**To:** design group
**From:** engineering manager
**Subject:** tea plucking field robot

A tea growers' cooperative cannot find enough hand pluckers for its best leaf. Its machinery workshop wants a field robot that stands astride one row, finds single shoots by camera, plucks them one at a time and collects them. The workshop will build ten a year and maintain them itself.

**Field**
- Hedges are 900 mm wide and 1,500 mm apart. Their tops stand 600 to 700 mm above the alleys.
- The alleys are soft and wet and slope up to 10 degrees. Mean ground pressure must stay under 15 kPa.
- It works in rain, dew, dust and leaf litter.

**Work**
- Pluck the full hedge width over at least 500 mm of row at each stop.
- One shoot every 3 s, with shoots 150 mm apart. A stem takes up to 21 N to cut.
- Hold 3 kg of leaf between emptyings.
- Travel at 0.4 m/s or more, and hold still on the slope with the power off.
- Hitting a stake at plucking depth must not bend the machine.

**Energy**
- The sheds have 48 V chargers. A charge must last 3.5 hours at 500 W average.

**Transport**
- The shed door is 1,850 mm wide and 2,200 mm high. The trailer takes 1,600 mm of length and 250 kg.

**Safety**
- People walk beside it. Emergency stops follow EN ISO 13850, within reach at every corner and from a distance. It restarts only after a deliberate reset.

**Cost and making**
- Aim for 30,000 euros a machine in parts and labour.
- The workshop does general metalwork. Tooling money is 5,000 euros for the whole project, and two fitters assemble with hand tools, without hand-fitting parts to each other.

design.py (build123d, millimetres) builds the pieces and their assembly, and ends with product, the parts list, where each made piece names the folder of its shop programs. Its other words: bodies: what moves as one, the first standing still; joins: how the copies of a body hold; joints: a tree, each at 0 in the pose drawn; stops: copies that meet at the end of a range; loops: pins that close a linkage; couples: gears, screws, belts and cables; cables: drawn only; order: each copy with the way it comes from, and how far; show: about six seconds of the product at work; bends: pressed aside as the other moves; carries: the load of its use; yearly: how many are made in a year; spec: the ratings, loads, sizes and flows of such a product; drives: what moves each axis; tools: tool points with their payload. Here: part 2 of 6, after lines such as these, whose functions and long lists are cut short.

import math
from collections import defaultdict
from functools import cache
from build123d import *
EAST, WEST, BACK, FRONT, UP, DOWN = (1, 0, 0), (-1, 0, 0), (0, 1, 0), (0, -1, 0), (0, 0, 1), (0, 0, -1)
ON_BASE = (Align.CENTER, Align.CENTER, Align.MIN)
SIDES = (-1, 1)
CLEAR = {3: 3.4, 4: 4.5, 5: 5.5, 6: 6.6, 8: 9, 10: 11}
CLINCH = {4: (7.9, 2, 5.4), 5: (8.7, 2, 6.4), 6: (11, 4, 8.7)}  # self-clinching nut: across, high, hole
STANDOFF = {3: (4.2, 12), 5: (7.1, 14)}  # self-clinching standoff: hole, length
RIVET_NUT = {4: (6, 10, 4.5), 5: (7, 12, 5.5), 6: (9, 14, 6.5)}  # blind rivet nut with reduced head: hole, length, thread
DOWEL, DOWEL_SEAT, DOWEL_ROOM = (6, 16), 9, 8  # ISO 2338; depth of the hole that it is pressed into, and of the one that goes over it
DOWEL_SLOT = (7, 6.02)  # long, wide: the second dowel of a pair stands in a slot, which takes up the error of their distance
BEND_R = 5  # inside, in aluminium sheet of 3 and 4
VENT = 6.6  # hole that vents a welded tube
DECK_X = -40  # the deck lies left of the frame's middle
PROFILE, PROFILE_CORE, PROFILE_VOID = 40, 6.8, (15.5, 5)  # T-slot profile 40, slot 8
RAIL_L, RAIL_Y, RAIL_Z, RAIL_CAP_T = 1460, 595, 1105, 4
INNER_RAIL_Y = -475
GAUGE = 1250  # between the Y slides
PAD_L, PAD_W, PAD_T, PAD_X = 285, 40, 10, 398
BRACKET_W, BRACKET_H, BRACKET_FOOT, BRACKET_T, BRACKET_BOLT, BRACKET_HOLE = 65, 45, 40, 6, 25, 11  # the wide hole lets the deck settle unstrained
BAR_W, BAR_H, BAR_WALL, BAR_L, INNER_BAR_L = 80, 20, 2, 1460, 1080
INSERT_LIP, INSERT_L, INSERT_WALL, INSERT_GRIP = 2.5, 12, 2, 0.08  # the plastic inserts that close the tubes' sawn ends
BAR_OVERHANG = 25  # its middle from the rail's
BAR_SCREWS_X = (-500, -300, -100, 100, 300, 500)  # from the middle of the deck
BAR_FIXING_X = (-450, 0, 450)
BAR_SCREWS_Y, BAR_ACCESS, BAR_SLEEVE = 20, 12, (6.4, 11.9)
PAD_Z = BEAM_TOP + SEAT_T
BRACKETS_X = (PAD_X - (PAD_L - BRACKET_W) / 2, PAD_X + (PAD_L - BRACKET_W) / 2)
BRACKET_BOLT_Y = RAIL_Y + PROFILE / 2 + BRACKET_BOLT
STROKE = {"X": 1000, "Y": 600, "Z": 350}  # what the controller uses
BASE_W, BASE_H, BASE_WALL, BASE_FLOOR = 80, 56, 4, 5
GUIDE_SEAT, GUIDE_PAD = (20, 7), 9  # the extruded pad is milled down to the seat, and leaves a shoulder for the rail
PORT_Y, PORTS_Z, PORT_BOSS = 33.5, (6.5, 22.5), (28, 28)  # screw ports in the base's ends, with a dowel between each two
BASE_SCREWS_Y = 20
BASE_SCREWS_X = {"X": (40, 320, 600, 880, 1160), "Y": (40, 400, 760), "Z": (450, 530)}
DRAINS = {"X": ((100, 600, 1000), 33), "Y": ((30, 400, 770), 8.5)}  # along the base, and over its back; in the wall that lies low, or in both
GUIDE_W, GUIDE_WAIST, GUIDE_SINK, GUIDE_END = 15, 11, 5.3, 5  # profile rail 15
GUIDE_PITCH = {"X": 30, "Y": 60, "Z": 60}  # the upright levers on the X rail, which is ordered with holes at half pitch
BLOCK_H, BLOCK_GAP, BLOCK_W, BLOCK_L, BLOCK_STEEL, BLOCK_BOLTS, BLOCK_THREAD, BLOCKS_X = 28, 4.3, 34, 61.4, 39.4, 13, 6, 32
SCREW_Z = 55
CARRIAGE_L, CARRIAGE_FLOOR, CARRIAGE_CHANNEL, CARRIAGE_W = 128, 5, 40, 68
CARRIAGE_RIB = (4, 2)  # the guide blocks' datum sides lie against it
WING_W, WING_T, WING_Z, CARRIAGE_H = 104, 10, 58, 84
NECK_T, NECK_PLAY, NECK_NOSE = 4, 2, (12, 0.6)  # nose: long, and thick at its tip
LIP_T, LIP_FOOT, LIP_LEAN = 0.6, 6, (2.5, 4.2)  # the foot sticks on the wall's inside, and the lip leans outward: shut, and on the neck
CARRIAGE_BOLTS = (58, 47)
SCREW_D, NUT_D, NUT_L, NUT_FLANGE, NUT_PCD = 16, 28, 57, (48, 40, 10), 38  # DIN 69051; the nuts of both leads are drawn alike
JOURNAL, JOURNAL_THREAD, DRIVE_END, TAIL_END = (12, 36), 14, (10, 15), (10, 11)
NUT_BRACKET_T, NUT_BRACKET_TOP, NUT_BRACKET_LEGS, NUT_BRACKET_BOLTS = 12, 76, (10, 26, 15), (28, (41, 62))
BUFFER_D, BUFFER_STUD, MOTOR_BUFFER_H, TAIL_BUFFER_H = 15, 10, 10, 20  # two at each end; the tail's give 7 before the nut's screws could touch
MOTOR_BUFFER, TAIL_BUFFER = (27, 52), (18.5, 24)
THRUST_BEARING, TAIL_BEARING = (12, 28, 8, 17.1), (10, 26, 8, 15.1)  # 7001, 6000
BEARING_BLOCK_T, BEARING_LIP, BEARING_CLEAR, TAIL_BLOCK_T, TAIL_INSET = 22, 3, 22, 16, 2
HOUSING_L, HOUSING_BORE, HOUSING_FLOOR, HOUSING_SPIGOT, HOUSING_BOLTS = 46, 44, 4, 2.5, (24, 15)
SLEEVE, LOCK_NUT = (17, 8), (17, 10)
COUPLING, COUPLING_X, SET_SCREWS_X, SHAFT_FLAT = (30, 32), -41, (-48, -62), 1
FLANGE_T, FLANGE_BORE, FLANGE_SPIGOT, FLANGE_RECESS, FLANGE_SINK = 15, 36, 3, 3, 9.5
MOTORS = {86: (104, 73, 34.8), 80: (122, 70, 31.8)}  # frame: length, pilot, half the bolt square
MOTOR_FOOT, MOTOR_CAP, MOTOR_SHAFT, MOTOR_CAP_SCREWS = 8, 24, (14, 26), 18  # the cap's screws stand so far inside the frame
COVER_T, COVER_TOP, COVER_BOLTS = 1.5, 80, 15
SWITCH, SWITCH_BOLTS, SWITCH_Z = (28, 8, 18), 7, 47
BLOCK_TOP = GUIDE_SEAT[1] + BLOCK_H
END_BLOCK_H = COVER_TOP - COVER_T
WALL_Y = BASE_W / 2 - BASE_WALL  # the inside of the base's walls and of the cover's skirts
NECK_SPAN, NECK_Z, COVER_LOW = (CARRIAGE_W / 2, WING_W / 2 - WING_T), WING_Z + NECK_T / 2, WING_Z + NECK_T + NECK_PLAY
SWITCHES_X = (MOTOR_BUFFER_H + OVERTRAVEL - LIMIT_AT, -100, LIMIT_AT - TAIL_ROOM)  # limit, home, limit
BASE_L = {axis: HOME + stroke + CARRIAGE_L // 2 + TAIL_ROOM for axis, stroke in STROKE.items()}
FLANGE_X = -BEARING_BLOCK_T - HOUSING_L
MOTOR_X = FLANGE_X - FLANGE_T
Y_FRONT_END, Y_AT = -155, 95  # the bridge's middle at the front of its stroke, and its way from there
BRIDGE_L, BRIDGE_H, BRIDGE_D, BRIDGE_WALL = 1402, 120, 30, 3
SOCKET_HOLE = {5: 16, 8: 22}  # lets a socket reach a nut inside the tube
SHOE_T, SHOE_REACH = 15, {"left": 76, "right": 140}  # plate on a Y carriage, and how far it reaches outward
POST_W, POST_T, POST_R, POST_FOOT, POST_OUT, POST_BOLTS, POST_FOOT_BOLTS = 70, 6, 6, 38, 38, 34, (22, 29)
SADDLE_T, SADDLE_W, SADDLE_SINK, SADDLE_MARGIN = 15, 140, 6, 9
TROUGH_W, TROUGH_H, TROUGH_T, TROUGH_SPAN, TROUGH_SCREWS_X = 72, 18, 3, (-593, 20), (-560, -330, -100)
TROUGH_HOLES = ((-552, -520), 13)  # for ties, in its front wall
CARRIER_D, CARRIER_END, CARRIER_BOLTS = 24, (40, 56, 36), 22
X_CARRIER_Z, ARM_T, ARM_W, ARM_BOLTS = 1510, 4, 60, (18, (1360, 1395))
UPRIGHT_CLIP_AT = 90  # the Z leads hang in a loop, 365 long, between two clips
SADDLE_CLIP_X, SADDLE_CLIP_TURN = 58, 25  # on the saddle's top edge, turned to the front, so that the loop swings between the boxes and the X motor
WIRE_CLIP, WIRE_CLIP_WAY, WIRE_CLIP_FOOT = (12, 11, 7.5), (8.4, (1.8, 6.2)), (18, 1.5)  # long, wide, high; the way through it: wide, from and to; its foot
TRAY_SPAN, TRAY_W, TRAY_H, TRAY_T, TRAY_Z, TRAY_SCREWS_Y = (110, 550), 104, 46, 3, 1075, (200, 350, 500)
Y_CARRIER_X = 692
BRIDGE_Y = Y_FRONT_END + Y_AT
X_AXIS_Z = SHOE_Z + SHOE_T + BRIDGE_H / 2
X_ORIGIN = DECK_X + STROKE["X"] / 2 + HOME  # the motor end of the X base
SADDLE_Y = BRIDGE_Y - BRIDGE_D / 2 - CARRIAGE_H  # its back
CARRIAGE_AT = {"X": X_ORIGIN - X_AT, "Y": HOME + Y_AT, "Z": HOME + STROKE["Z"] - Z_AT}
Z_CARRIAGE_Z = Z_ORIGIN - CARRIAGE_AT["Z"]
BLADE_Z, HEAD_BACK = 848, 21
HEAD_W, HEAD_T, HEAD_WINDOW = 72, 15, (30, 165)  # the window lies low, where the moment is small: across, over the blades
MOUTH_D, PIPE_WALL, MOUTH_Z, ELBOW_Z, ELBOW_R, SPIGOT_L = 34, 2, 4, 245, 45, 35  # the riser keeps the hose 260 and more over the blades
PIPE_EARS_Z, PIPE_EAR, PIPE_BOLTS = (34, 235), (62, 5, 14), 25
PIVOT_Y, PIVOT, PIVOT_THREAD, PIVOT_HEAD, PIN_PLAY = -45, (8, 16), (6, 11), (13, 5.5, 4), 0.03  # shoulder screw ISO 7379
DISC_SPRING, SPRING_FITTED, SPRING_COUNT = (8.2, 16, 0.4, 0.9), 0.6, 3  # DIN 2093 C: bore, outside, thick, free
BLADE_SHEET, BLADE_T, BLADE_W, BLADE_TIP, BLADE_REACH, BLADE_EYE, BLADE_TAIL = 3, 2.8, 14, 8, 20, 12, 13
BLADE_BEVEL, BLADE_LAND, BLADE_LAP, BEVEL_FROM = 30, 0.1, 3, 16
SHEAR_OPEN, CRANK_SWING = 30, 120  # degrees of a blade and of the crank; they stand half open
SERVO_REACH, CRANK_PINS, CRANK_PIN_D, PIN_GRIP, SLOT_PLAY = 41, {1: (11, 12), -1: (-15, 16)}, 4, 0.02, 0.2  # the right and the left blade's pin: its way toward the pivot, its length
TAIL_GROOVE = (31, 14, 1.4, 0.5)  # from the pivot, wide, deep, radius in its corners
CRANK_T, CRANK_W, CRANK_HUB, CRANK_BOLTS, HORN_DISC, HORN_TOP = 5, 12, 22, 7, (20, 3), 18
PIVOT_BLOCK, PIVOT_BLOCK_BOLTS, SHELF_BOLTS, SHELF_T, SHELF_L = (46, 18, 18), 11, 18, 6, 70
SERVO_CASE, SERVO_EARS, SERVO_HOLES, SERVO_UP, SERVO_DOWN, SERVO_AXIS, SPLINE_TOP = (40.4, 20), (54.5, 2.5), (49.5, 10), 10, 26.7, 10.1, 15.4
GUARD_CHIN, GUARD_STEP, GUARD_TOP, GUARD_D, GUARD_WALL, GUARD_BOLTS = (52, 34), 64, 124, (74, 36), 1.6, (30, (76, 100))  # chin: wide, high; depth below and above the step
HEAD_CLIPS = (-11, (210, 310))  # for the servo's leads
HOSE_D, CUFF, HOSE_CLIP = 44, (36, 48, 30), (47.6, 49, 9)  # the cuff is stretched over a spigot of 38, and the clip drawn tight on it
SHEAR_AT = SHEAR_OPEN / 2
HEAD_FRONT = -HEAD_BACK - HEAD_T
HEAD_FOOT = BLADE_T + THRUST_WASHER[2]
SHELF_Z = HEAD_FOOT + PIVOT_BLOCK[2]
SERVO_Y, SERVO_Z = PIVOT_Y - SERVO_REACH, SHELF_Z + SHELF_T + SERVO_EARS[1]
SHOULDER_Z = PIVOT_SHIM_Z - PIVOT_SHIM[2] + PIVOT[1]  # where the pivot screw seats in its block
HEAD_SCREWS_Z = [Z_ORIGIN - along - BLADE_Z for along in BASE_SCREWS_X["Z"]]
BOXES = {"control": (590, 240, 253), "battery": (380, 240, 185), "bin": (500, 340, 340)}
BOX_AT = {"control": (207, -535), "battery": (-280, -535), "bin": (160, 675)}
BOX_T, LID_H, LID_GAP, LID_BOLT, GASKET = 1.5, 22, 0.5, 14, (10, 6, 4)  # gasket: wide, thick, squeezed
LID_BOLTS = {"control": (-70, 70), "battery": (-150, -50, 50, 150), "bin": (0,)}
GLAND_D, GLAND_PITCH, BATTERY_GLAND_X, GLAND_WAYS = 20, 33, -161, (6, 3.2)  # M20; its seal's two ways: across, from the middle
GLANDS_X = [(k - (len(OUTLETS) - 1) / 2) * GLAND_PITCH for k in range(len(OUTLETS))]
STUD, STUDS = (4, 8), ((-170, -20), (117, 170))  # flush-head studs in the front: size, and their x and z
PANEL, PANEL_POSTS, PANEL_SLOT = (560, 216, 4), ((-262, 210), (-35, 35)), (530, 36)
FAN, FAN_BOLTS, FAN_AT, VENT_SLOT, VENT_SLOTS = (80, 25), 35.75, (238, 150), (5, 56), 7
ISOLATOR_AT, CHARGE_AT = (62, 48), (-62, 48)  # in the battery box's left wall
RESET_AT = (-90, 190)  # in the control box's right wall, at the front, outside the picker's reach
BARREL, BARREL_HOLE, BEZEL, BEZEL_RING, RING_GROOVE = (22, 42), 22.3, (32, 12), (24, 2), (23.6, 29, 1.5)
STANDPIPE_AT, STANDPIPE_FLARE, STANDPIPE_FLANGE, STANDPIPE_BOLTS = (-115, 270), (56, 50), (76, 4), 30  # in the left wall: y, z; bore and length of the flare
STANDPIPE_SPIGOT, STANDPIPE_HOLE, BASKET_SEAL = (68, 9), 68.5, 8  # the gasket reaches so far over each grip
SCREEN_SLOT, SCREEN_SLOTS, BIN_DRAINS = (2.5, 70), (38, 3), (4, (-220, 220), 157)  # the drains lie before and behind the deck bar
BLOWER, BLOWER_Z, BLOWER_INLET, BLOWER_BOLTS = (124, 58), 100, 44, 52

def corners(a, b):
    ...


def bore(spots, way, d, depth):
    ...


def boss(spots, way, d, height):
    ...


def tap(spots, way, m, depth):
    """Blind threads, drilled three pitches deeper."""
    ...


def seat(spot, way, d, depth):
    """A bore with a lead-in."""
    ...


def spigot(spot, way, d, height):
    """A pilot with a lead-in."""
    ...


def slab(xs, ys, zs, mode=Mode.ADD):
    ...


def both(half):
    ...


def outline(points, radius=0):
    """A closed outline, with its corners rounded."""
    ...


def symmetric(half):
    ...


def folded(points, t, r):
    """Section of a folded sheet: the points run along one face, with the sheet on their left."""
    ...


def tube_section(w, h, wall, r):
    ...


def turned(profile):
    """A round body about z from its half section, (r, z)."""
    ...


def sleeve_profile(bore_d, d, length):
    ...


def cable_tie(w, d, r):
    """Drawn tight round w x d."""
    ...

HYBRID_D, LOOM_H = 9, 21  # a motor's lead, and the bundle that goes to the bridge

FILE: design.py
def deck_bar(length):
    """Lies on a rail and overhangs it toward -y; the boxes are screwed on from below."""
    with BuildPart() as bar:
        extrude(Plane.YZ * tube_section(BAR_W, BAR_H, BAR_WALL, 1), amount=length / 2, both=True)
        bore([(x, -BAR_SCREWS_Y, BAR_H / 2) for x in BAR_SCREWS_X], DOWN, CLEAR[6], BAR_H)
        bore([(x, BAR_OVERHANG, BAR_H / 2) for x in BAR_FIXING_X], DOWN, CLEAR[6], BAR_H)
        bore([(x, -BAR_SCREWS_Y, BAR_H / 2) for x in BAR_SCREWS_X], DOWN, BAR_ACCESS, BAR_WALL)  # for a sleeve that takes the screw's pull
        bore([(x, BAR_OVERHANG, BAR_H / 2) for x in BAR_FIXING_X], DOWN, BAR_ACCESS, BAR_WALL)
    return bar.part


@cache
def make_deck_bar():
    return deck_bar(BAR_L)


@cache
def make_inner_bar():
    return deck_bar(INNER_BAR_L)


@cache
def make_bar_sleeve():
    return turned(sleeve_profile(*BAR_SLEEVE, BAR_H - BAR_WALL))


PAD_Y = RAIL_Y + PROFILE / 2 + BRACKET_FOOT - PAD_W / 2


@cache
def make_deck_pad():
    with BuildPart() as pad:
        with BuildSketch():
            RectangleRounded(PAD_L, PAD_W, 3)
        extrude(amount=PAD_T)
        bore([(x - PAD_X, BRACKET_BOLT_Y - PAD_Y, 0) for x in BRACKETS_X], UP, CLEAR[8], PAD_T)
    return pad.part


@cache
def make_deck_bracket():
    t = BRACKET_T
    with BuildPart() as bracket:
        extrude(Plane.YZ * outline([(0, 0), (BRACKET_FOOT, 0), (BRACKET_FOOT, t), (t, t), (t, BRACKET_H), (0, BRACKET_H)]), amount=BRACKET_W / 2, both=True)
        bore([(0, BRACKET_BOLT, t)], DOWN, BRACKET_HOLE, t)
        bore([(0, t, RAIL_Z - PAD_Z - PAD_T)], FRONT, CLEAR[8], t)
    return bracket.part


# ---------------------------------------------------------------- ball-screw slides

PORTS = [(side * PORT_Y, z) for side in SIDES for z in PORTS_Z]
PORT_DOWELS = [(y, sum(PORTS_Z) / 2) for y in both(PORT_Y)]
PORT_THREAD = 16
NUT_BOLTS = [(y, SCREW_Z + z) for y, z in corners(NUT_PCD / 2 * math.sqrt(0.5), NUT_PCD / 2 * math.sqrt(0.5))]
BRACKET_BOLTS = [(side * NUT_BRACKET_BOLTS[0], z) for side in SIDES for z in NUT_BRACKET_BOLTS[1]]
BRACKET_DOWELS = [(y, sum(NUT_BRACKET_BOLTS[1]) / 2) for y in both(NUT_BRACKET_BOLTS[0])]
MOTOR_BUFFERS, TAIL_BUFFERS = ([(y, z) for y in both(half)] for half, z in (MOTOR_BUFFER, TAIL_BUFFER))
STACK_BOLTS = [(y, SCREW_Z + z) for y, z in corners(*HOUSING_BOLTS)]
BLOCK_SCREWS = [(middle + x, y) for middle in both(BLOCKS_X) for x, y in corners(BLOCK_BOLTS, BLOCK_BOLTS)]
UPRIGHT_CLIP_SPOT = (UPRIGHT_CLIP_AT, -BASE_W / 2, PORTS_Z[0])


def dowel_seats(spots, way):
    """In a face on x = 0: a reamed hole places the piece, and a slot that points at the hole keeps it from turning."""
    hole, slot = spots
    bore([(0, *hole)], way, DOWEL[0], DOWEL_ROOM)
    with BuildSketch(Plane.YZ) as section:
        with Locations(slot):
            SlotOverall(*DOWEL_SLOT)
    extrude(section.sketch, amount=DOWEL_ROOM, dir=way, mode=Mode.SUBTRACT)


def base_outline():
    """As it is extruded."""
    wall, (inner, high), pad = WALL_Y, PORT_BOSS, GUIDE_SEAT[0] / 2
    return symmetric([(BASE_W / 2, 0), (BASE_W / 2, BASE_H), (wall, BASE_H), (wall, high), (inner, high), (inner, BASE_FLOOR), (pad, BASE_FLOOR), (pad, GUIDE_PAD)])


def guide_holes(axis):
    count = (BASE_L[axis] - 2 * GUIDE_END - 12) // GUIDE_PITCH[axis] + 1
    return [BASE_L[axis] / 2 + (k - (count - 1) / 2) * GUIDE_PITCH[axis] for k in range(count)]


def switches_x(axis):
    return [x % BASE_L[axis] for x in SWITCHES_X]


def slide_base(axis):
    length = BASE_L[axis]
    with BuildPart() as base:
        extrude(Plane.YZ * outline(base_outline()), amount=length)
        slab((0, length), (-GUIDE_W / 2, GUIDE_SEAT[0] / 2), (GUIDE_SEAT[1], GUIDE_PAD), Mode.SUBTRACT)
        bore([(x, 0, 0) for x in guide_holes(axis)], UP, 4, GUIDE_SEAT[1])
        bore([(x, y, 0) for x in BASE_SCREWS_X[axis] for y in both(BASE_SCREWS_Y)], UP, CLINCH[5][2] if axis == "Z" else CLEAR[5], BASE_FLOOR)
        bore([(x + u, BASE_W / 2, SWITCH_Z) for x in switches_x(axis) for u in both(SWITCH_BOLTS)], FRONT, 3, BASE_WALL)
        for x, way in ((0, EAST), (length, WEST)):
            tap([(x, y, z) for y, z in PORTS], way, 5, PORT_THREAD)
            bore([(x, y, z) for y, z in PORT_DOWELS], way, DOWEL[0], DOWEL_SEAT)
        for side in {"X": (1,), "Y": SIDES, "Z": ()}[axis]:
            xs, z = DRAINS[axis]
            bore([(x, side * BASE_W / 2, z) for x in xs], (0, -side, 0), VENT, BASE_W / 2 - PORT_BOSS[0])
        if axis == "Z":
            bore([UPRIGHT_CLIP_SPOT], BACK, 5, BASE_W / 2 - PORT_BOSS[0])
    return base.part


@cache
def make_x_base():
    return slide_base("X")


@cache
def make_y_base():
    return slide_base("Y")


@cache
def make_z_base():
    return slide_base("Z")


def cover_screws(axis):
    return [(x, y, COVER_TOP) for x in (-BEARING_BLOCK_T / 2, BASE_L[axis] + TAIL_BLOCK_T / 2) for y in both(COVER_BOLTS)]


def slide_cover(axis):
    half, low, flat = WALL_Y + COVER_T, COVER_LOW, WALL_Y - COVER_T
    with BuildPart() as cover:
        extrude(Plane.YZ.offset(1) * folded([(half, low), (half, COVER_TOP), (-half, COVER_TOP), (-half, low)], COVER_T, COVER_T), amount=BASE_L[axis] - 2)
        slab((1 - BEARING_BLOCK_T, BASE_L[axis] + TAIL_BLOCK_T), both(flat - COVER_T), (END_BLOCK_H, COVER_TOP))  # tabs on the end blocks
        bore(cover_screws(axis), DOWN, CLEAR[4], COVER_T)
    return cover.part


@cache
def make_x_cover():
    return slide_cover("X")


@cache
def make_y_cover():
    return slide_cover("Y")


@cache
def make_z_cover():
    return slide_cover("Z")


@cache
def make_sealing_lip(axis, hand):
    """It sticks on y = 0 and meets its fellow on z = 0, but for where the carriage's neck holds it aside. Both hands are the same strip."""
    root, middle = BASE_H - NECK_Z, CARRIAGE_AT[axis]
    shut, parted = (LIP_LEAN[0], 0), (LIP_LEAN[1], -NECK_T / 2)
    free, held = CARRIAGE_L / 2 + NECK_T, CARRIAGE_L / 2 - NECK_NOSE[0]
    with BuildPart() as lip:
        for x, tip in ((1, shut), (middle - free, shut), (middle - held, parted), (middle + held, parted), (middle + free, shut), (BASE_L[axis] - 1, shut)):
            edge = [(0, root - LIP_FOOT), (0, root), tip]
            with BuildSketch(Plane.YZ.offset(x)):
                add(outline([(hand * y, z) for y, z in edge] + [(hand * (y - LIP_T), z) for y, z in reversed(edge)]))
        loft(ruled=True)
    return lip.part


def guide_section(play):
    w, waist, h = GUIDE_W / 2 + play, GUIDE_WAIST / 2 + play, GUIDE_W
    return outline(symmetric([(w, 0), (w, 0.45 * h), (waist, 0.58 * h), (waist, 0.68 * h), (w, 0.8 * h), (w, 0.95 * h + play), (w - 0.05 * h, h + play)]))


@cache
def make_guide_rail(axis):
    spots = [(x, 0, GUIDE_W) for x in guide_holes(axis)]
    with BuildPart() as rail:
        extrude(Plane.YZ.offset(GUIDE_END) * guide_section(0), amount=BASE_L[axis] - 2 * GUIDE_END)
        bore(spots, DOWN, CLEAR[4], GUIDE_W)
        bore(spots, DOWN, 7.5, GUIDE_SINK)
    return rail.part


@cache
def make_guide_block():
    with BuildPart() as block:
        slab(both(BLOCK_STEEL / 2), both(BLOCK_W / 2), (BLOCK_GAP, BLOCK_H))
        slab(both(BLOCK_L / 2), both(BLOCK_W / 2 - 0.5), (BLOCK_GAP, BLOCK_H - 1))  # end caps with wipers
        extrude(Plane.YZ * guide_section(0.05), amount=BLOCK_L, both=True, mode=Mode.SUBTRACT)
        bore([(x, y, BLOCK_H) for x, y in corners(BLOCK_BOLTS, BLOCK_BOLTS)], DOWN, 4, BLOCK_THREAD)
    return block.part


@cache
def make_carriage():
    """Its wings reach out between base and cover, and carry the next link."""
    wing, floor = WING_W / 2, BLOCK_TOP + CARRIAGE_FLOOR
    half = [(CARRIAGE_W / 2, BLOCK_TOP), (CARRIAGE_W / 2, WING_Z), (wing, WING_Z), (wing, CARRIAGE_H), (wing - WING_T, CARRIAGE_H), (wing - WING_T, WING_Z + WING_T),
            (CARRIAGE_CHANNEL / 2, WING_Z + WING_T), (CARRIAGE_CHANNEL / 2, floor)]
    (nose, tip), (inner, outer) = NECK_NOSE, NECK_SPAN
    neck = outline(symmetric([(CARRIAGE_L / 2 - nose, WING_Z), (CARRIAGE_L / 2, NECK_Z - tip / 2), (CARRIAGE_L / 2, NECK_Z + tip / 2), (CARRIAGE_L / 2 - nose, WING_Z + NECK_T)]))
    with BuildPart() as carriage:
        extrude(Plane.YZ * outline(symmetric(half)), amount=CARRIAGE_L / 2, both=True)
        for side in SIDES:
            slab(both(CARRIAGE_L / 2), (side * inner, side * outer), (WING_Z, WING_Z + WING_T), Mode.SUBTRACT)
            extrude(Plane.XZ.offset(-side * (inner + outer) / 2) * neck, amount=(outer - inner) / 2, both=True)
        slab(both(CARRIAGE_L / 2), (-BLOCK_W / 2 - CARRIAGE_RIB[0], -BLOCK_W / 2), (BLOCK_TOP - CARRIAGE_RIB[1], BLOCK_TOP))
        bore([(x, y, floor) for x, y in BLOCK_SCREWS], DOWN, CLEAR[4], CARRIAGE_FLOOR)
        tap([(x, y, CARRIAGE_H) for x, y in corners(*CARRIAGE_BOLTS)], DOWN, 5, 14)
        tap([(CARRIAGE_L / 2, y, z) for y, z in BRACKET_BOLTS], WEST, 5, 12)
        bore([(CARRIAGE_L / 2, y, z) for y, z in BRACKET_DOWELS], WEST, DOWEL[0], DOWEL_SEAT)
    return carriage.part


@cache
def make_nut_bracket():
    inner, outer, low = NUT_BRACKET_LEGS
    half = [(inner, BLOCK_TOP - 4), (inner, low), (outer, low), (outer, BLOCK_TOP), (CARRIAGE_W / 2, BLOCK_TOP), (CARRIAGE_W / 2, NUT_BRACKET_TOP)]
    with BuildPart() as bracket:
        extrude(Plane.YZ * outline(symmetric(half), 3.5), amount=NUT_BRACKET_T)
        seat((NUT_BRACKET_T, 0, SCREW_Z), WEST, NUT_D, NUT_BRACKET_T)
        bore([(0, y, z) for y, z in NUT_BOLTS], EAST, 5, NUT_BRACKET_T)
        bore([(0, y, z) for y, z in BRACKET_BOLTS], EAST, CLEAR[5], NUT_BRACKET_T)
        dowel_seats(BRACKET_DOWELS, EAST)
    return bracket.part


PORT_SINK = (9.5, 6)


@cache
def make_bearing_block():
    outer = -BEARING_BLOCK_T
    with BuildPart() as block:
        slab((outer, 0), both(BASE_W / 2), (0, END_BLOCK_H))
        seat((outer, 0, SCREW_Z), EAST, THRUST_BEARING[1], BEARING_BLOCK_T - BEARING_LIP)
        bore([(outer, 0, SCREW_Z)], EAST, BEARING_CLEAR, BEARING_BLOCK_T)
        bore([(outer, y, z) for y, z in PORTS], EAST, CLEAR[5], BEARING_BLOCK_T)
        bore([(outer, y, z) for y, z in PORTS], EAST, *PORT_SINK)
        tap([(outer, y, z) for y, z in STACK_BOLTS], EAST, 6, 15)
        tap([(0, y, z) for y, z in MOTOR_BUFFERS], WEST, 4, BUFFER_STUD + 2)
        dowel_seats(PORT_DOWELS, WEST)
        tap([(outer / 2, y, END_BLOCK_H) for y in both(COVER_BOLTS)], DOWN, 4, 8)
    return block.part


@cache
def make_tail_block():
    with BuildPart() as block:
        slab((0, TAIL_BLOCK_T), both(BASE_W / 2), (0, END_BLOCK_H))
        seat((TAIL_BLOCK_T, 0, SCREW_Z), WEST, TAIL_BEARING[1], TAIL_BLOCK_T)
        bore([(0, y, z) for y, z in PORTS], EAST, CLEAR[5], TAIL_BLOCK_T)
        bore([(TAIL_BLOCK_T, y, z) for y, z in PORTS], WEST, *PORT_SINK)
        bore([(0, y, z) for y, z in TAIL_BUFFERS], EAST, 4, TAIL_BLOCK_T)
        dowel_seats(PORT_DOWELS, EAST)
        tap([(TAIL_BLOCK_T / 2, y, END_BLOCK_H) for y in both(COVER_BOLTS)], DOWN, 4, 8)
    return block.part


SPIGOT_PLAY, KEY_HOLE, STACK_SINK = 0.04, 7, 11
KEY_HOLES = [(x, BASE_W / 2, SCREW_Z) for x in SET_SCREWS_X]
HOUSING_CAP, HOUSING_CAP_L = (10, 1), 6  # shuts a key hole against rain: its head across and high, its shank's length


@cache
def make_coupling_housing():
    """Its spigot clamps the outer rings of the thrust bearings, over a shim."""
    inner = -BEARING_BLOCK_T
    with BuildPart() as housing:
        with BuildSketch(Plane.YZ.offset(FLANGE_X)):
            with Locations((0, SCREW_Z)):
                RectangleRounded(BASE_W, BASE_W, 4)
        extrude(amount=HOUSING_L)
        spigot((inner, 0, SCREW_Z), EAST, THRUST_BEARING[1] - SPIGOT_PLAY, HOUSING_SPIGOT)
        seat((FLANGE_X, 0, SCREW_Z), EAST, HOUSING_BORE, HOUSING_L - HOUSING_FLOOR)
        bore([(FLANGE_X, 0, SCREW_Z)], EAST, BEARING_CLEAR, HOUSING_L + HOUSING_SPIGOT)
        bore([(FLANGE_X, y, z) for y, z in STACK_BOLTS], EAST, CLEAR[6], HOUSING_L)
        bore(KEY_HOLES, FRONT, KEY_HOLE, BASE_W / 2)  # for the coupling's key
    return housing.part


@cache
def make_housing_cap():
    with BuildPart() as cap:
        boss([(0, 0, 0)], UP, *HOUSING_CAP)
        spigot((0, 0, 0), DOWN, KEY_HOLE + INSERT_GRIP, HOUSING_CAP_L)  # ribbed, drawn plain
    return cap.part


def motor_bolts(frame):
    return [(y, SCREW_Z + z) for y, z in corners(MOTORS[frame][2], MOTORS[frame][2])]


def motor_flange(frame):
    with BuildPart() as flange:
        with BuildSketch(Plane.YZ.offset(MOTOR_X)):
            with Locations((0, SCREW_Z)):
                RectangleRounded(frame, frame, 4)
        extrude(amount=FLANGE_T)
        spigot((FLANGE_X, 0, SCREW_Z), EAST, HOUSING_BORE - SPIGOT_PLAY, FLANGE_SPIGOT)
        seat((MOTOR_X, 0, SCREW_Z), EAST, MOTORS[frame][1], FLANGE_RECESS)  # pilot of the motor's frame
        bore([(MOTOR_X, 0, SCREW_Z)], EAST, FLANGE_BORE, FLANGE_T + FLANGE_SPIGOT)
        bore([(MOTOR_X, y, z) for y, z in STACK_BOLTS], EAST, CLEAR[6], FLANGE_T)
        bore([(MOTOR_X, y, z) for y, z in STACK_BOLTS], EAST, STACK_SINK, FLANGE_SINK)
        bore([(MOTOR_X, y, z) for y, z in motor_bolts(frame)], EAST, 5, FLANGE_T)
    return flange.part


@cache
def make_motor_flange():
    return motor_flange(86)


@cache
def make_z_motor_flange():
    return motor_flange(80)


@cache
def make_ball_screw(axis):
    """Along z, from the shoulder at the thrust bearings."""
    length = BASE_L[axis] + BEARING_LIP + TAIL_INSET
    with BuildPart() as screw:
        boss([(0, 0, 0)], UP, SCREW_D, length)
        spigot((0, 0, 0), DOWN, *JOURNAL)
        spigot((0, 0, -JOURNAL[1]), DOWN, *DRIVE_END)
        slab(both(SCREW_D), (DRIVE_END[0] / 2 - SHAFT_FLAT, SCREW_D), (-JOURNAL[1] - DRIVE_END[1], -JOURNAL[1] - 2), Mode.SUBTRACT)  # flat for the set screw
        spigot((0, 0, length), UP, *TAIL_END)
        with Locations((0, 0, length + TAIL_BEARING[2])):
            add(turned(sleeve_profile(9.6, 12, 1.1)), mode=Mode.SUBTRACT)  # groove for a circlip DIN 471
    return screw.part


@cache
def make_ball_nut():
    """Its flange seats with z = 0."""
    across, flats, thick = NUT_FLANGE
    with BuildPart() as nut:
        with BuildSketch():
            Circle(across / 2)
            Rectangle(flats, across, mode=Mode.INTERSECT)
        extrude(amount=thick)
        spigot((0, 0, 0), DOWN, NUT_D - 0.02, NUT_L - thick)
        bore([(0, 0, thick)], DOWN, SCREW_D, NUT_L)
        bore([(y, z - SCREW_Z, 0) for y, z in NUT_BOLTS] + [(0, y, 0) for y in both(NUT_PCD / 2)], UP, CLEAR[5], thick)
    return nut.part


SLEEVE_BORE = 12.1


@cache
def make_bearing_sleeve():
    return turned(sleeve_profile(SLEEVE_BORE, *SLEEVE))


@cache
def make_bearing_nut():
    with BuildPart() as nut:
        with BuildSketch():
            RegularPolygon(LOCK_NUT[0] / 2, 6, major_radius=False)
            Circle(JOURNAL[0] / 2, mode=Mode.SUBTRACT)
        extrude(amount=LOCK_NUT[1])
    return nut.part


@cache
def make_circlip():
    with BuildPart() as ring:
        with BuildSketch():
            with Locations((0, 0.3)):
                Circle(6.3)
            with Locations((0, -5.6)):
                RectangleRounded(8.4, 4, 1)  # lugs
            with Locations((-2.7, -6), (2.7, -6)):
                Circle(0.75, mode=Mode.SUBTRACT)
            Circle(4.8, mode=Mode.SUBTRACT)
            Rectangle(2.4, 10, align=(Align.CENTER, Align.MAX), mode=Mode.SUBTRACT)
        extrude(amount=1)
    return ring.part


SET_SCREW_SEATS = [(COUPLING_X - x, d / 2) for x, d in zip(SET_SCREWS_X, (DRIVE_END[0], MOTOR_SHAFT[0]))]


@cache
def make_coupling():
    """From the screw's end at z = 0 to the motor's."""
    across, length = COUPLING
    with BuildPart() as coupling:
        Cylinder(across / 2, length, align=ON_BASE)
        with Locations(*[(0, 0, z) for z in (11.5, 14, 16.5)]):
            add(turned(sleeve_profile(across - 6, across, 0.8)), mode=Mode.SUBTRACT)  # flexure slits
        bore([(0, 0, 0)], UP, DRIVE_END[0], length)
        bore([(0, 0, length)], DOWN, MOTOR_SHAFT[0], length / 2 + 1)
        bore([(0, 0, z) for z, _ in SET_SCREW_SEATS], BACK, 4, across / 2)
    return coupling.part


@cache
def make_servo_motor(frame):
    """Flange on z = 0, the body below it; the plug points to +y."""
    length, pilot, bolts = MOTORS[frame]
    with BuildPart() as motor:
        with BuildSketch():
            RectangleRounded(frame, frame, 4)
        extrude(amount=-MOTOR_FOOT)
        with BuildSketch() as body:
            Rectangle(frame, frame)
            chamfer(body.vertices(), 5)
            with Locations(*corners(frame / 2, frame / 2)):
                RectangleRounded(2 * (frame / 2 - bolts + 5), 2 * (frame / 2 - bolts + 5), 5, mode=Mode.SUBTRACT)  # room for the screws
        extrude(amount=MOTOR_CAP + 1 - length)
        boss([(0, 0, 0)], DOWN, frame - 8, length - 2)
        with BuildSketch(Plane.XY.offset(-length)):  # the encoder's cap
            add(body.sketch_local)
        extrude(amount=MOTOR_CAP)
        cap_screws = corners(frame / 2 - MOTOR_CAP_SCREWS, frame / 2 - MOTOR_CAP_SCREWS)
        bore([(x, y, -length) for x, y in cap_screws], UP, 7, 3)
        boss([(x, y, 3 - length) for x, y in cap_screws], DOWN, 5.5, 2.5)  # heads of the cap's screws
        boss([(0, frame / 2, MOTOR_CAP / 2 - length)], BACK, 16, 8)  # hybrid plug for power, brake and encoder
        spigot((0, 0, 0), UP, pilot - SPIGOT_PLAY, 2)
        bore([(0, 0, 2)], DOWN, MOTOR_SHAFT[0] + 0.1, 32)
        bore([(x, y, 0) for x, y in corners(bolts, bolts)], DOWN, CLEAR[5], MOTOR_FOOT)
    return motor.part


@cache
def make_motor_shaft():
    with BuildPart() as shaft:
        spigot((0, 0, -29.9), UP, MOTOR_SHAFT[0], MOTOR_SHAFT[1] + 29.9)
        slab(both(MOTOR_SHAFT[0]), (MOTOR_SHAFT[0] / 2 - SHAFT_FLAT, MOTOR_SHAFT[0]), (6, MOTOR_SHAFT[1]), Mode.SUBTRACT)  # flat for the set screw
    return shaft.part


@cache
def make_motor_tie(frame):
    return cable_tie(frame, frame, 1)


@cache
def make_buffer(high):
    with BuildPart() as buffer:
        spigot((0, 0, 0), UP, BUFFER_D, high)
        boss([(0, 0, 0)], DOWN, 4, BUFFER_STUD)
    return buffer.part


@cache
def make_limit_switch():
    """Senses the carriage's wing, which passes 1 mm over it."""
    long, thick, high = SWITCH
    with BuildPart() as switch:
        slab(both(long / 2), (0, thick), (-high / 2, high / 2 + 1))
        chamfer(switch.edges().filter_by(Axis.Y), 1)
        bore([(x, 0, 0) for x in both(SWITCH_BOLTS)], BACK, CLEAR[3], thick)
    return switch.part


# ---------------------------------------------------------------- bridge and saddle

POST_FEET = [(POST_OUT + x, -BRIDGE_D / 2 - POST_FOOT_BOLTS[1]) for x in both(POST_FOOT_BOLTS[0])]
Y_CARRIER_OUT, Y_CARRIER_END = Y_CARRIER_X - DECK_X - GAUGE / 2, 15


def bridge_shoe(side):
    """x points outward. The left post stands before the beam, the right one behind it."""
    with BuildPart() as shoe:
        with BuildSketch():
            with Locations(((SHOE_REACH[side] - WING_W / 2 - 4) / 2, 0)):
                RectangleRounded(SHOE_REACH[side] + WING_W / 2 + 4, CARRIAGE_L + 4, 8)
        extrude(amount=SHOE_T)
        bore([(x, y, 0) for y, x in corners(*CARRIAGE_BOLTS)], UP, CLEAR[5], SHOE_T)
        bore([(x, -y, 0) for x, y in POST_FEET], UP, 6, SHOE_T)
        if side == "right":
            bore([(Y_CARRIER_OUT + x, Y_CARRIER_END, 0) for x in both(CARRIER_BOLTS)], UP, 4, SHOE_T)
    return shoe.part


@cache
def make_left_shoe():
    return bridge_shoe("left")


@cache
def make_right_shoe():
    return bridge_shoe("right")


@cache
def make_bridge_post():
    """Its face lies on the beam at y = 0, its foot points to +y."""
    with BuildPart() as post:
        extrude(Plane.YZ * folded([(0, BRIDGE_H), (0, 0), (POST_FOOT, 0)], POST_T, POST_R), amount=POST_W / 2, both=True)
        bore([(0, 0, BRIDGE_H / 2 + z) for z in both(POST_BOLTS)], BACK, CLEAR[8], POST_T)
        bore([(x, POST_FOOT_BOLTS[1], 0) for x in both(POST_FOOT_BOLTS[0])], UP, CLEAR[6], POST_T)
    return post.part


@cache
def make_bridge_beam():
    with BuildPart() as beam:
        extrude(Plane.YZ * tube_section(BRIDGE_D, BRIDGE_H, BRIDGE_WALL, 1), amount=BRIDGE_L / 2, both=True)
        screws = [(8, side, [(side * (GAUGE / 2 + POST_OUT), z) for z in both(POST_BOLTS)]) for side in SIDES]
        for m, wall, spots in screws + [(5, -1, [(X_ORIGIN - DECK_X - x, z) for x in BASE_SCREWS_X["X"] for z in both(BASE_SCREWS_Y)])]:
            bore([(x, wall * BRIDGE_D / 2, z) for x, z in spots], (0, -wall, 0), CLEAR[m], BRIDGE_WALL)
            bore([(x, -wall * BRIDGE_D / 2, z) for x, z in spots], (0, wall, 0), SOCKET_HOLE[m], BRIDGE_WALL)
        bore([(x - DECK_X, 0, BRIDGE_H / 2) for x in TROUGH_SCREWS_X], DOWN, RIVET_NUT[4][0], BRIDGE_WALL)
    return beam.part


@cache
def make_carrier_trough():
    half, (start, end) = TROUGH_W / 2, TROUGH_SPAN
    with BuildPart() as trough:
        extrude(Plane.YZ.offset(start) * folded([(-half, TROUGH_H), (-half, 0), (half, 0), (half, TROUGH_H)], TROUGH_T, BEND_R), amount=end - start)
        bore([(x, 0, 0) for x in TROUGH_SCREWS_X], UP, CLEAR[4], TROUGH_T)
        bore([(DECK_X + CARRIER_END[0] / 2, y, 0) for y in both(CARRIER_BOLTS)], UP, CLEAR[4], TROUGH_T)
        bore([(x, -half, TROUGH_HOLES[1]) for x in TROUGH_HOLES[0]], BACK, CLEAR[4], TROUGH_T)
    return trough.part


SADDLE_TO_X = [(x, X_AXIS_Z + z) for x, z in corners(*CARRIAGE_BOLTS)]

SADDLE_TO_Z = [(x, Z_CARRIAGE_Z + z) for z, x in corners(*CARRIAGE_BOLTS)]
SADDLE_TO_ARM = [(x, z) for x in both(ARM_BOLTS[0]) for z in ARM_BOLTS[1]]
SADDLE_TOP = Z_CARRIAGE_Z + CARRIAGE_BOLTS[0] + SADDLE_MARGIN
SADDLE_CLIP_SPOT = (SADDLE_CLIP_X, -SADDLE_T / 2, SADDLE_TOP)
LOOP_WAY, LOOP_ACROSS = (Vector(way).rotate(Axis.Z, -SADDLE_CLIP_TURN) for way in (EAST, BACK))


@cache
def make_saddle_plate():
    """Joins the X and Z carriages back to back."""
    low, high = X_AXIS_Z - CARRIAGE_BOLTS[1] - SADDLE_MARGIN, SADDLE_TOP
    with BuildPart() as plate:
        with BuildSketch(Plane.XZ):
            with Locations((0, (low + high) / 2)):
                RectangleRounded(SADDLE_W, high - low, 6)
            with Locations((0, X_AXIS_Z + 8)):
                RectangleRounded(56, 84, 12, mode=Mode.SUBTRACT)  # saves weight
        extrude(amount=SADDLE_T)
        bore([(x, 0, z) for x, z in SADDLE_TO_X + SADDLE_TO_Z], FRONT, CLEAR[5], SADDLE_T)
        bore([(x, 0, z) for x, z in SADDLE_TO_Z], FRONT, PORT_SINK[0], SADDLE_SINK)
        bore([(x, 0, z) for x, z in SADDLE_TO_ARM], FRONT, 5, SADDLE_T)
        tap([SADDLE_CLIP_SPOT], DOWN, 5, 10)
    return plate.part


ARM_TOP = X_CARRIER_Z - CARRIER_END[2] / 2
ARM_SHELF = BRIDGE_Y - SADDLE_Y


@cache
def make_carrier_arm():
    """Takes the end of the X carrier on its shelf."""
    low = ARM_BOLTS[1][0] - 12
    with BuildPart() as arm:
        extrude(Plane.YZ * folded([(ARM_SHELF + TROUGH_W / 2, ARM_TOP), (0, ARM_TOP), (0, low)], ARM_T, BEND_R), amount=ARM_W / 2, both=True)
        bore([(x, 0, z) for x, z in SADDLE_TO_ARM], BACK, CLEAR[5], ARM_T)
        bore([(-10, ARM_SHELF + y, ARM_TOP) for y in both(CARRIER_BOLTS)], DOWN, CLEAR[4], ARM_T)
    return arm.part


TRAY_X = DECK_X + GAUGE / 2 + PROFILE
Y_CARRIER_FOOT = Y_FRONT_END + STROKE["Y"] / 2


@cache
def make_carrier_tray():
    start, end = TRAY_SPAN
    with BuildPart() as tray:
        extrude(Plane.XZ.offset(-end) * folded([(0, TRAY_H), (0, 0), (TRAY_W, 0), (TRAY_W, TROUGH_H)], TRAY_T, BEND_R), amount=end - start)
        bore([(0, y, RAIL_Z - TRAY_Z) for y in TRAY_SCREWS_Y], EAST, CLEAR[5], TRAY_T)
        bore([(Y_CARRIER_X - TRAY_X + x, Y_CARRIER_FOOT, 0) for x in both(CARRIER_BOLTS)], UP, CLEAR[4], TRAY_T)
    return tray.part


@cache
def make_carrier_end():
    """The carrier leaves along x."""
    long, wide, high = CARRIER_END
    with BuildPart() as end:
        slab(both(long / 2), both(wide / 2), (0, 8))
        boss([(-long / 2, 0, high / 2)], EAST, high, long)
        bore([(-long / 2, 0, high / 2)], EAST, high - 6, long)
        bore([(0, y, 0) for y in both(CARRIER_BOLTS)], UP, CLEAR[4], 8)
    return end.part


P_CLIPS = {"P-clip": (16, 14.5, 7, 294), "Lead clip": (HYBRID_D, 13, 5, 283)}  # diameter that it holds, from its axis to the screw, straight rubber on the lower leg, how far the rubber goes round
P_CLIP_W = 12  # width of the steel band
P_CLIP_T = 0.8  # thickness of the band
P_CLIP_LINER = 1.5  # thickness of the rubber under the band
P_CLIP_BEND = 1.5  # inner radius of the upper leg's bend
P_CLIP_HOLE = 5.3  # screw hole
P_CLIP_END = 6  # from the screw to the legs' end
P_CLIP_WIDE = 14.4  # width over the rubber
CLIP_LEGS = 2 * P_CLIP_T + 0.2
CLIP_AXIS = {name: (screw, d / 2 + P_CLIP_LINER + P_CLIP_T) for name, (d, screw, _, _) in P_CLIPS.items()}  # the bundle's middle from the screw, and over the face


@cache
def make_p_clip_band(name):
    d, screw, _, _ = P_CLIPS[name]
    end = screw + P_CLIP_END
    r, b = d / 2 + P_CLIP_LINER + P_CLIP_T / 2, P_CLIP_BEND + P_CLIP_T / 2  # to the middle of the band: the loop, the upper leg's bend
    zl, zu = r + P_CLIP_T / 2, 1.5 * P_CLIP_T + 0.2
    fall = math.asin((zl - zu - b) / (r + b))
    xb = (r + b) * math.cos(fall)
    deg = math.degrees(fall)
    with BuildPart() as band:
        with BuildLine(Plane.XZ) as path:
            Line((end, P_CLIP_T / 2), (0, P_CLIP_T / 2))
            CenterArc((0, zl), r, -90, -270 - deg)
            CenterArc((xb, zu + b), b, 180 - deg, 90 + deg)
            Line((xb, zu), (end, zu))
        with BuildSketch(Plane(origin=(end, 0, P_CLIP_T / 2), x_dir=(0, 1, 0), z_dir=(-1, 0, 0))):
            Rectangle(P_CLIP_W, P_CLIP_T)
        sweep(path=path.line)
        with Locations((screw, 0)):
            Cylinder(P_CLIP_HOLE / 2, 10, mode=Mode.SUBTRACT)
        fillet(band.edges().filter_by(Axis.Z).group_by(Axis.X)[-1], 0.4 * P_CLIP_W)  # the legs' rounded ends
    return band.part


@cache
def make_p_clip_liner(name):
    d, _, run, arc = P_CLIPS[name]
    r = d / 2 + P_CLIP_LINER  # the band's inside
    zl = r + P_CLIP_T
    with BuildPart() as liner:
        with BuildSketch(Plane.YZ) as channel:  # a channel that grips the band's edges
            with Locations((0, (P_CLIP_T + P_CLIP_LINER - 0.8) / 2)):
                Rectangle(P_CLIP_WIDE, P_CLIP_T + P_CLIP_LINER + 0.8)
            with Locations((0, P_CLIP_T / 2)):
                Rectangle(P_CLIP_W + 0.1, P_CLIP_T + 0.1, mode=Mode.SUBTRACT)
            with Locations((0, -0.5)):
                Rectangle(P_CLIP_W - 4, 1.2, mode=Mode.SUBTRACT)
        extrude(amount=run)
        revolve(channel.sketch, axis=Axis((0, 0, zl), (0, 1, 0)), revolution_arc=arc)
        split(bisect_by=Plane.XY)  # the screw presses the lips flat on the face below
    return liner.part


@cache
def make_wire_clip():
    """It sticks on z = 0, and the leads run along x."""
    (long, wide, high), (foot, thick) = WIRE_CLIP, WIRE_CLIP_FOOT
    with BuildPart() as clip:
        slab(both(long / 2), both(wide / 2), (0, high))
        fillet(clip.edges().filter_by(Axis.X).group_by(Axis.Z)[-1], 2)
        slab(both(long / 2), both(foot / 2), (0, thick))
        slab(both(long / 2), both(WIRE_CLIP_WAY[0] / 2), WIRE_CLIP_WAY[1], Mode.SUBTRACT)
    return clip.part


# ---------------------------------------------------------------- picking head

SERVO_MID = SERVO_Y - SERVO_AXIS + SERVO_CASE[0] / 2
SERVO_SCREWS = [(x, SERVO_MID + y) for y, x in corners(SERVO_HOLES[0] / 2, SERVO_HOLES[1] / 2)]
PIPE_SCREWS = [(x, z) for x in both(PIPE_BOLTS) for z in PIPE_EARS_Z]
HEAD_SCREWS = [(x, z) for x in both(BASE_SCREWS_Y) for z in HEAD_SCREWS_Z]
PIVOT_BLOCK_SCREWS = [(x, HEAD_FOOT + PIVOT_BLOCK[2] / 2) for x in both(PIVOT_BLOCK_BOLTS)]
GUARD_SCREWS = [(x, z) for x in both(GUARD_BOLTS[0]) for z in GUARD_BOLTS[1]]
HEAD_CLIP_SPOTS = [(HEAD_CLIPS[0], z) for z in HEAD_CLIPS[1]]


def head_outline(top, inset=0):
    """Seen from the front: it narrows toward the blades."""
    return symmetric([(GUARD_CHIN[0] / 2 - inset, HEAD_FOOT), (HEAD_W / 2 - inset, GUARD_CHIN[1]), (HEAD_W / 2 - inset, top - inset)])


@cache
def make_head_plate():
    with BuildPart() as plate:
        with BuildSketch(Plane.XZ.offset(HEAD_BACK)):
            add(outline(head_outline(max(HEAD_SCREWS_Z) + 14), 4))
            with Locations((0, HEAD_WINDOW[1])):
                Circle(HEAD_WINDOW[0] / 2, mode=Mode.SUBTRACT)
        extrude(amount=HEAD_T)
        for spots, d in ((HEAD_SCREWS, CLEAR[5]), (PIVOT_BLOCK_SCREWS + HEAD_CLIP_SPOTS, 5)):
            bore([(x, HEAD_FRONT, z) for x, z in spots], BACK, d, HEAD_T)
        tap([(x, -HEAD_BACK, z) for x, z in PIPE_SCREWS], FRONT, 4, 8)
        tap([(x, HEAD_FRONT, z) for x, z in GUARD_SCREWS], BACK, 3, 7)
    return plate.part


SPIGOT_Z = ELBOW_Z + ELBOW_R


@cache
def make_picking_tube():
    wide, thick, high = PIPE_EAR
    with BuildLine(Plane.YZ) as way:
        Line((0, MOUTH_Z), (0, ELBOW_Z))
        RadiusArc((0, ELBOW_Z), (ELBOW_R, SPIGOT_Z), ELBOW_R)
        Line((ELBOW_R, SPIGOT_Z), (ELBOW_R + SPIGOT_L, SPIGOT_Z))
    with BuildPart() as tube:
        with BuildSketch(Plane.XY.offset(MOUTH_Z)):
            Circle(MOUTH_D / 2 + PIPE_WALL)
        sweep(path=way.wire())
        for z in PIPE_EARS_Z:
            slab(both(wide / 2), (-HEAD_BACK, thick - HEAD_BACK), (z - high / 2, z + high / 2))
            slab(both(9), (-HEAD_BACK, -8), (z - high / 2, z + high / 2))
        boss([(0, ELBOW_R + 1, SPIGOT_Z)], BACK, HOSE_D, SPIGOT_L - CUFF[2] - 1)  # the hose's stop
        with BuildSketch(Plane.XY.offset(MOUTH_Z)):
            Circle(MOUTH_D / 2)
        sweep(path=way.wire(), mode=Mode.SUBTRACT)
        bore([(x, -HEAD_BACK, z) for x, z in PIPE_SCREWS], BACK, CLEAR[4], thick)
    return tube.part


@cache
def make_hose_cuff():
    return turned(sleeve_profile(*CUFF))


@cache
def make_hose_clip():
    inner, outer, wide = HOSE_CLIP
    with BuildPart() as clip:
        add(turned(sleeve_profile(inner, outer, wide)))
        slab((-10, 10), (outer / 2 - 0.4, outer / 2 + 9), (-2, wide + 2))  # the worm's housing
        boss([(10, outer / 2 + 5, wide / 2)], EAST, 8, 6)
    return clip.part


@cache
def make_pivot_block():
    """Holds the pivot screw's shoulder in a bored seat, and carries the servo's shelf."""
    wide, deep, high = PIVOT_BLOCK
    with BuildPart() as block:
        slab(both(wide / 2), (HEAD_FRONT - deep, HEAD_FRONT), (HEAD_FOOT, SHELF_Z))
        seat((0, PIVOT_Y, HEAD_FOOT), UP, PIVOT[0], SHOULDER_Z - HEAD_FOOT)
        bore([(0, PIVOT_Y, HEAD_FOOT)], UP, PIVOT_THREAD[0], high)
        bore([(x, PIVOT_Y, HEAD_FOOT) for x in both(SHELF_BOLTS)], UP, 4, high)
        bore([(x, HEAD_FRONT, z) for x, z in PIVOT_BLOCK_SCREWS], FRONT, CLEAR[5], deep)
    return block.part


@cache
def make_servo_shelf():
    with BuildPart() as shelf:
        with BuildSketch(Plane.XY.offset(SHELF_Z)):
            with Locations((0, HEAD_FRONT - SHELF_L / 2)):
                RectangleRounded(PIVOT_BLOCK[0], SHELF_L, 3)
            with Locations((0, SERVO_MID)):
                Rectangle(SERVO_CASE[1] + 0.5, SERVO_CASE[0] + 0.5, mode=Mode.SUBTRACT)  # standard servo
        extrude(amount=SHELF_T)
        bore([(x, y, SHELF_Z) for x, y in SERVO_SCREWS], UP, 4, SHELF_T)
        bore([(x, PIVOT_Y, SHELF_Z) for x in both(SHELF_BOLTS)], UP, CLEAR[4], SHELF_T)
    return shelf.part


def crank_pin(side, turn):
    """From the pivot, with the crank turned from the middle of its swing."""
    return Vector(0, -SERVO_REACH) + Vector(0, CRANK_PINS[side][0]).rotate(Axis.Z, turn)


def blade(side):
    """Drawn shut, about its pivot. The faces that shear meet on z = 0: the left blade passes under the right one."""
    edge, back, tip = -side * BLADE_LAP, side * (BLADE_W - BLADE_LAP), BLADE_REACH - PIVOT_Y
    near, far = sorted(crank_pin(side, turn).length for turn in (0, CRANK_SWING / 2))
    tail = Rot(0, 0, side * SHEAR_AT)
    with BuildPart() as body:
        with BuildSketch():
            add(outline([(edge, 0), (back, 0), (back, -PIVOT_Y), (edge + side * BLADE_TIP, tip), (edge, tip)]))
            Circle(BLADE_EYE)
            with Locations(tail * Pos(0, -(far + 1) / 2)):
                SlotCenterToCenter(far + 1, BLADE_TAIL, rotation=90)
            with Locations(tail * Pos(0, -(near + far) / 2)):
                SlotCenterToCenter(far - near + 2, CRANK_PIN_D + SLOT_PLAY, rotation=90, mode=Mode.SUBTRACT)
        extrude(amount=side * BLADE_T)
        bore([(0, 0, 0)], (0, 0, side), PIVOT[0], BLADE_T)
        run = (BLADE_T - BLADE_LAND) / math.tan(math.radians(BLADE_BEVEL))
        bevel = outline([(edge, side * BLADE_LAND), (edge + side * run, side * BLADE_T), (edge, side * BLADE_T)])
        extrude(Plane.XZ.offset(-tip) * bevel, amount=tip - BEVEL_FROM, mode=Mode.SUBTRACT)
    return body.part


@cache
def make_left_blade():
    """The right crank pin passes over the groove in its tail."""
    middle, wide, deep, radius = TAIL_GROOVE
    with BuildPart() as body:
        add(blade(-1))
        with BuildSketch(Plane.YZ.rotated((0, 0, -SHEAR_AT))):
            with Locations((-middle, 0)):
                RectangleRounded(wide, 2 * deep, radius)
        extrude(amount=BLADE_TAIL, both=True, mode=Mode.SUBTRACT)
    return body.part


@cache
def make_right_blade():
    return blade(1)


@cache
def make_shear_crank():
    """Lies under the servo's horn, at z = 0."""
    pins = [(0, way, 0) for way, _ in CRANK_PINS.values()]
    (_, near, _), (_, far, _) = pins
    with BuildPart() as crank:
        with BuildSketch():
            Circle(CRANK_HUB / 2)
            with Locations((0, (near + far) / 2)):
                SlotCenterToCenter(near - far, CRANK_W, rotation=90)
        extrude(amount=-CRANK_T)
        bore(pins, DOWN, CRANK_PIN_D - PIN_GRIP, CRANK_T)
        bore([(0, 0, 0)], DOWN, CLEAR[6], CRANK_T)  # for the head of the horn's screw
        bore([(x, 0, 0) for x in both(CRANK_BOLTS)], DOWN, CLEAR[3], CRANK_T)
    return crank.part


GUARD_EAR, GUARD_SOCKET_Y = 3, HEAD_FRONT - (GUARD_D[1] - GUARD_WALL) / 2


@cache
def make_splash_cover():
    """Open below, where the blades swing; the servo's socket sits in its top."""
    wall, (deep, shallow) = GUARD_WALL, GUARD_D
    with BuildPart() as cover:
        for top, depth in ((GUARD_STEP, deep), (GUARD_TOP, shallow)):
            extrude(Plane.XZ.offset(-HEAD_FRONT) * outline(head_outline(top)), amount=depth)
        for top, depth in ((GUARD_STEP, deep), (GUARD_TOP, shallow)):
            extrude(Plane.XZ.offset(-HEAD_FRONT) * outline(head_outline(top, wall)), amount=depth - wall, mode=Mode.SUBTRACT)
        boss([(x, HEAD_FRONT, z) for x, z in GUARD_SCREWS], FRONT, 10, shallow)
        bore([(x, HEAD_FRONT - shallow, z) for x, z in GUARD_SCREWS], BACK, 6.6, shallow - GUARD_EAR)
        bore([(x, HEAD_FRONT - shallow, z) for x, z in GUARD_SCREWS], BACK, CLEAR[3], shallow)
        bore([(0, GUARD_SOCKET_Y, GUARD_TOP)], DOWN, GLAND_D + 0.4, wall)
    return cover.part


HORN_T, SPLINE_D = 6, 5.9


@cache
def make_shear_servo():
    """A standard servo: the underside of its ears on z = 0, the output along z."""
    (long, wide), middle = SERVO_CASE, SERVO_AXIS - SERVO_CASE[0] / 2
    with BuildPart() as case:
        slab((middle - long / 2, middle + long / 2), both(wide / 2), (-SERVO_DOWN, SERVO_UP))
        fillet(case.edges().filter_by(Axis.Z), 1)
        slab((middle - SERVO_EARS[0] / 2, middle + SERVO_EARS[0] / 2), both(wide / 2), (0, SERVO_EARS[1]))
        boss([(0, 0, SERVO_UP)], UP, 13, 1.6)
        bore([(0, 0, SERVO_UP + 1.6)], DOWN, 6, 8)
        bore([(middle + x, y, 0) for x, y in corners(SERVO_HOLES[0] / 2, SERVO_HOLES[1] / 2)], UP, 4.4, SERVO_EARS[1])
    return case.part


@cache
def make_servo_output():
    with BuildPart() as shaft:
        boss([(0, 0, SPLINE_TOP)], DOWN, SPLINE_D, SPLINE_TOP - SERVO_UP + 6.3)
        bore([(0, 0, SPLINE_TOP)], DOWN, 3, 7)
    return shaft.part


@cache
def make_servo_horn():
    with BuildPart() as horn:
        boss([(0, 0, HORN_TOP)], DOWN, *HORN_DISC)
        boss([(0, 0, HORN_TOP)], DOWN, 9, HORN_T)
        bore([(0, 0, SPLINE_TOP)], DOWN, SPLINE_D, HORN_T)  # a 25-tooth spline, drawn round
        bore([(0, 0, HORN_TOP)], DOWN, CLEAR[3], HORN_T)
        bore([(0, y, HORN_TOP) for y in both(CRANK_BOLTS)], DOWN, 3, HORN_DISC[1])
    return horn.part


@cache
def make_pivot_screw():
    """The shoulder seats on z = 0."""
    (d, length), (head, high, key) = PIVOT, PIVOT_HEAD
    with BuildPart() as screw:
        boss([(0, 0, 0)], UP, d - PIN_PLAY, length)
        spigot((0, 0, length), UP, head, high)
        spigot((0, 0, 0), DOWN, *PIVOT_THREAD)
        socket(key, length + high, high / 2)
    return screw.part


@cache
def make_disc_spring():
    """Its outer edge stands on z = 0; it is drawn as far pressed as it is fitted."""
    bore_d, across, thick, _ = DISC_SPRING
    return turned([(across / 2, 0), (across / 2, thick), (bore_d / 2, SPRING_FITTED), (bore_d / 2, SPRING_FITTED - thick)])


# ---------------------------------------------------------------- boxes: a folded body, two welded panels and a lid

def box_size(box):
    """Outside of the box under its lid."""
    long, deep, high = BOXES[box]
    return long - 2 * (BOX_T + LID_GAP), deep - 2 * (BOX_T + LID_GAP), high - BOX_T - GASKET[2]


def box_screws(box):
    """Where the deck's screws come up through the floor."""
    x0, y0 = BOX_AT[box]
    rows = [RAIL_Y + BAR_OVERHANG + BAR_SCREWS_Y] if box == "bin" else [-RAIL_Y - BAR_OVERHANG - BAR_SCREWS_Y, INNER_RAIL_Y + BAR_OVERHANG + BAR_SCREWS_Y]
    return [(DECK_X + x - x0, y - y0) for x in BAR_SCREWS_X for y in rows if abs(DECK_X + x - x0) < BOXES[box][0] / 2]


def lid_screws(box):
    """Spot on the wall's outside, and the way out."""
    long, deep, _ = box_size(box)
    z = BOXES[box][2] - LID_BOLT
    if box == "battery":
        return [((u, side * deep / 2, z), (0, side, 0)) for side in SIDES for u in LID_BOLTS[box]]
    return [((side * long / 2, u, z), (side, 0, 0)) for side in SIDES for u in LID_BOLTS[box]]


PANEL_FEET = [(x, y) for x in PANEL_POSTS[0] + (-PANEL_POSTS[0][0],) for y in PANEL_POSTS[1]]
BLOWER_SCREWS = [(y, BLOWER_Z + z) for y, z in corners(BLOWER_BOLTS, BLOWER_BOLTS)]
STANDPIPE_SCREWS = [(STANDPIPE_AT[0] + y, STANDPIPE_AT[1] + z) for y, z in corners(STANDPIPE_BOLTS, STANDPIPE_BOLTS)]
STUD_SPOTS = [(x, z) for x in STUDS[0] for z in STUDS[1]]


def box_body(box):
    long, deep, high = box_size(box)
    half = long / 2
    with BuildPart() as body:
        extrude(Plane.XZ * folded([(-half, high), (-half, 0), (half, 0), (half, high)], BOX_T, BOX_T), amount=deep / 2 - BOX_T, both=True)
        bore([(x, y, 0) for x, y in box_screws(box)], UP, CLEAR[6] if box == "battery" else CLINCH[6][2], BOX_T)
        if box == "battery":
            bore([(BATTERY_GLAND_X, 0, 0)], UP, GLAND_D + 0.2, BOX_T)
            bore([(-half, *ISOLATOR_AT), (-half, *CHARGE_AT)], EAST, BARREL_HOLE, BOX_T)
        else:
            for spot, out in lid_screws(box):
                bore([spot], -Vector(out), CLINCH[4][2], BOX_T)
        if box == "control":
            bore([(x, 0, 0) for x in GLANDS_X], UP, GLAND_D + 0.2, BOX_T)
            bore([(x, y, 0) for x, y in PANEL_FEET], UP, STANDOFF[5][0], BOX_T)
            bore([(half, *RESET_AT)], WEST, BARREL_HOLE, BOX_T)
        if box == "bin":
            bore([(x, y, 0) for x in BIN_DRAINS[1] for y in both(BIN_DRAINS[2])], UP, BIN_DRAINS[0], BOX_T)
            bore([(-half, *STANDPIPE_AT)], EAST, STANDPIPE_HOLE, BOX_T)
            bore([(-half, y, z) for y, z in STANDPIPE_SCREWS], EAST, CLINCH[5][2], BOX_T)
            bore([(half, 0, BLOWER_Z)], WEST, BLOWER_INLET, BOX_T)
            bore([(half, y, z) for y, z in BLOWER_SCREWS], WEST, CLINCH[5][2], BOX_T)
    return body.part


def box_panel(box, vents=False):
    long, _, high = box_size(box)
    with BuildPart() as panel:
        with BuildSketch(Plane.XZ) as face:
            Rectangle(long, high, align=(Align.CENTER, Align.MIN))
            fillet(face.vertices().group_by(Axis.Y)[0], 2 * BOX_T)
            if vents:
                with Locations(*[(x, FAN_AT[1]) for x in both(FAN_AT[0])]):
                    with GridLocations(2 * VENT_SLOT[0], 1, VENT_SLOTS, 1):
                        SlotOverall(VENT_SLOT[1], VENT_SLOT[0], rotation=90, mode=Mode.SUBTRACT)
        extrude(amount=BOX_T / 2, both=True)
        if vents:
            bore([(middle + x, -BOX_T, FAN_AT[1] + z) for middle in both(FAN_AT[0]) for x, z in corners(FAN_BOLTS, FAN_BOLTS)], BACK, CLEAR[4], 2 * BOX_T)
        elif box == "control":
            bore([(x, -BOX_T, z) for x, z in STUD_SPOTS], BACK, STUD[0], 2 * BOX_T)
        if box == "battery":
            bore([(x, -BOX_T, BOXES[box][2] - LID_BOLT) for x in LID_BOLTS[box]], BACK, CLINCH[4][2], 2 * BOX_T)
    return panel.part
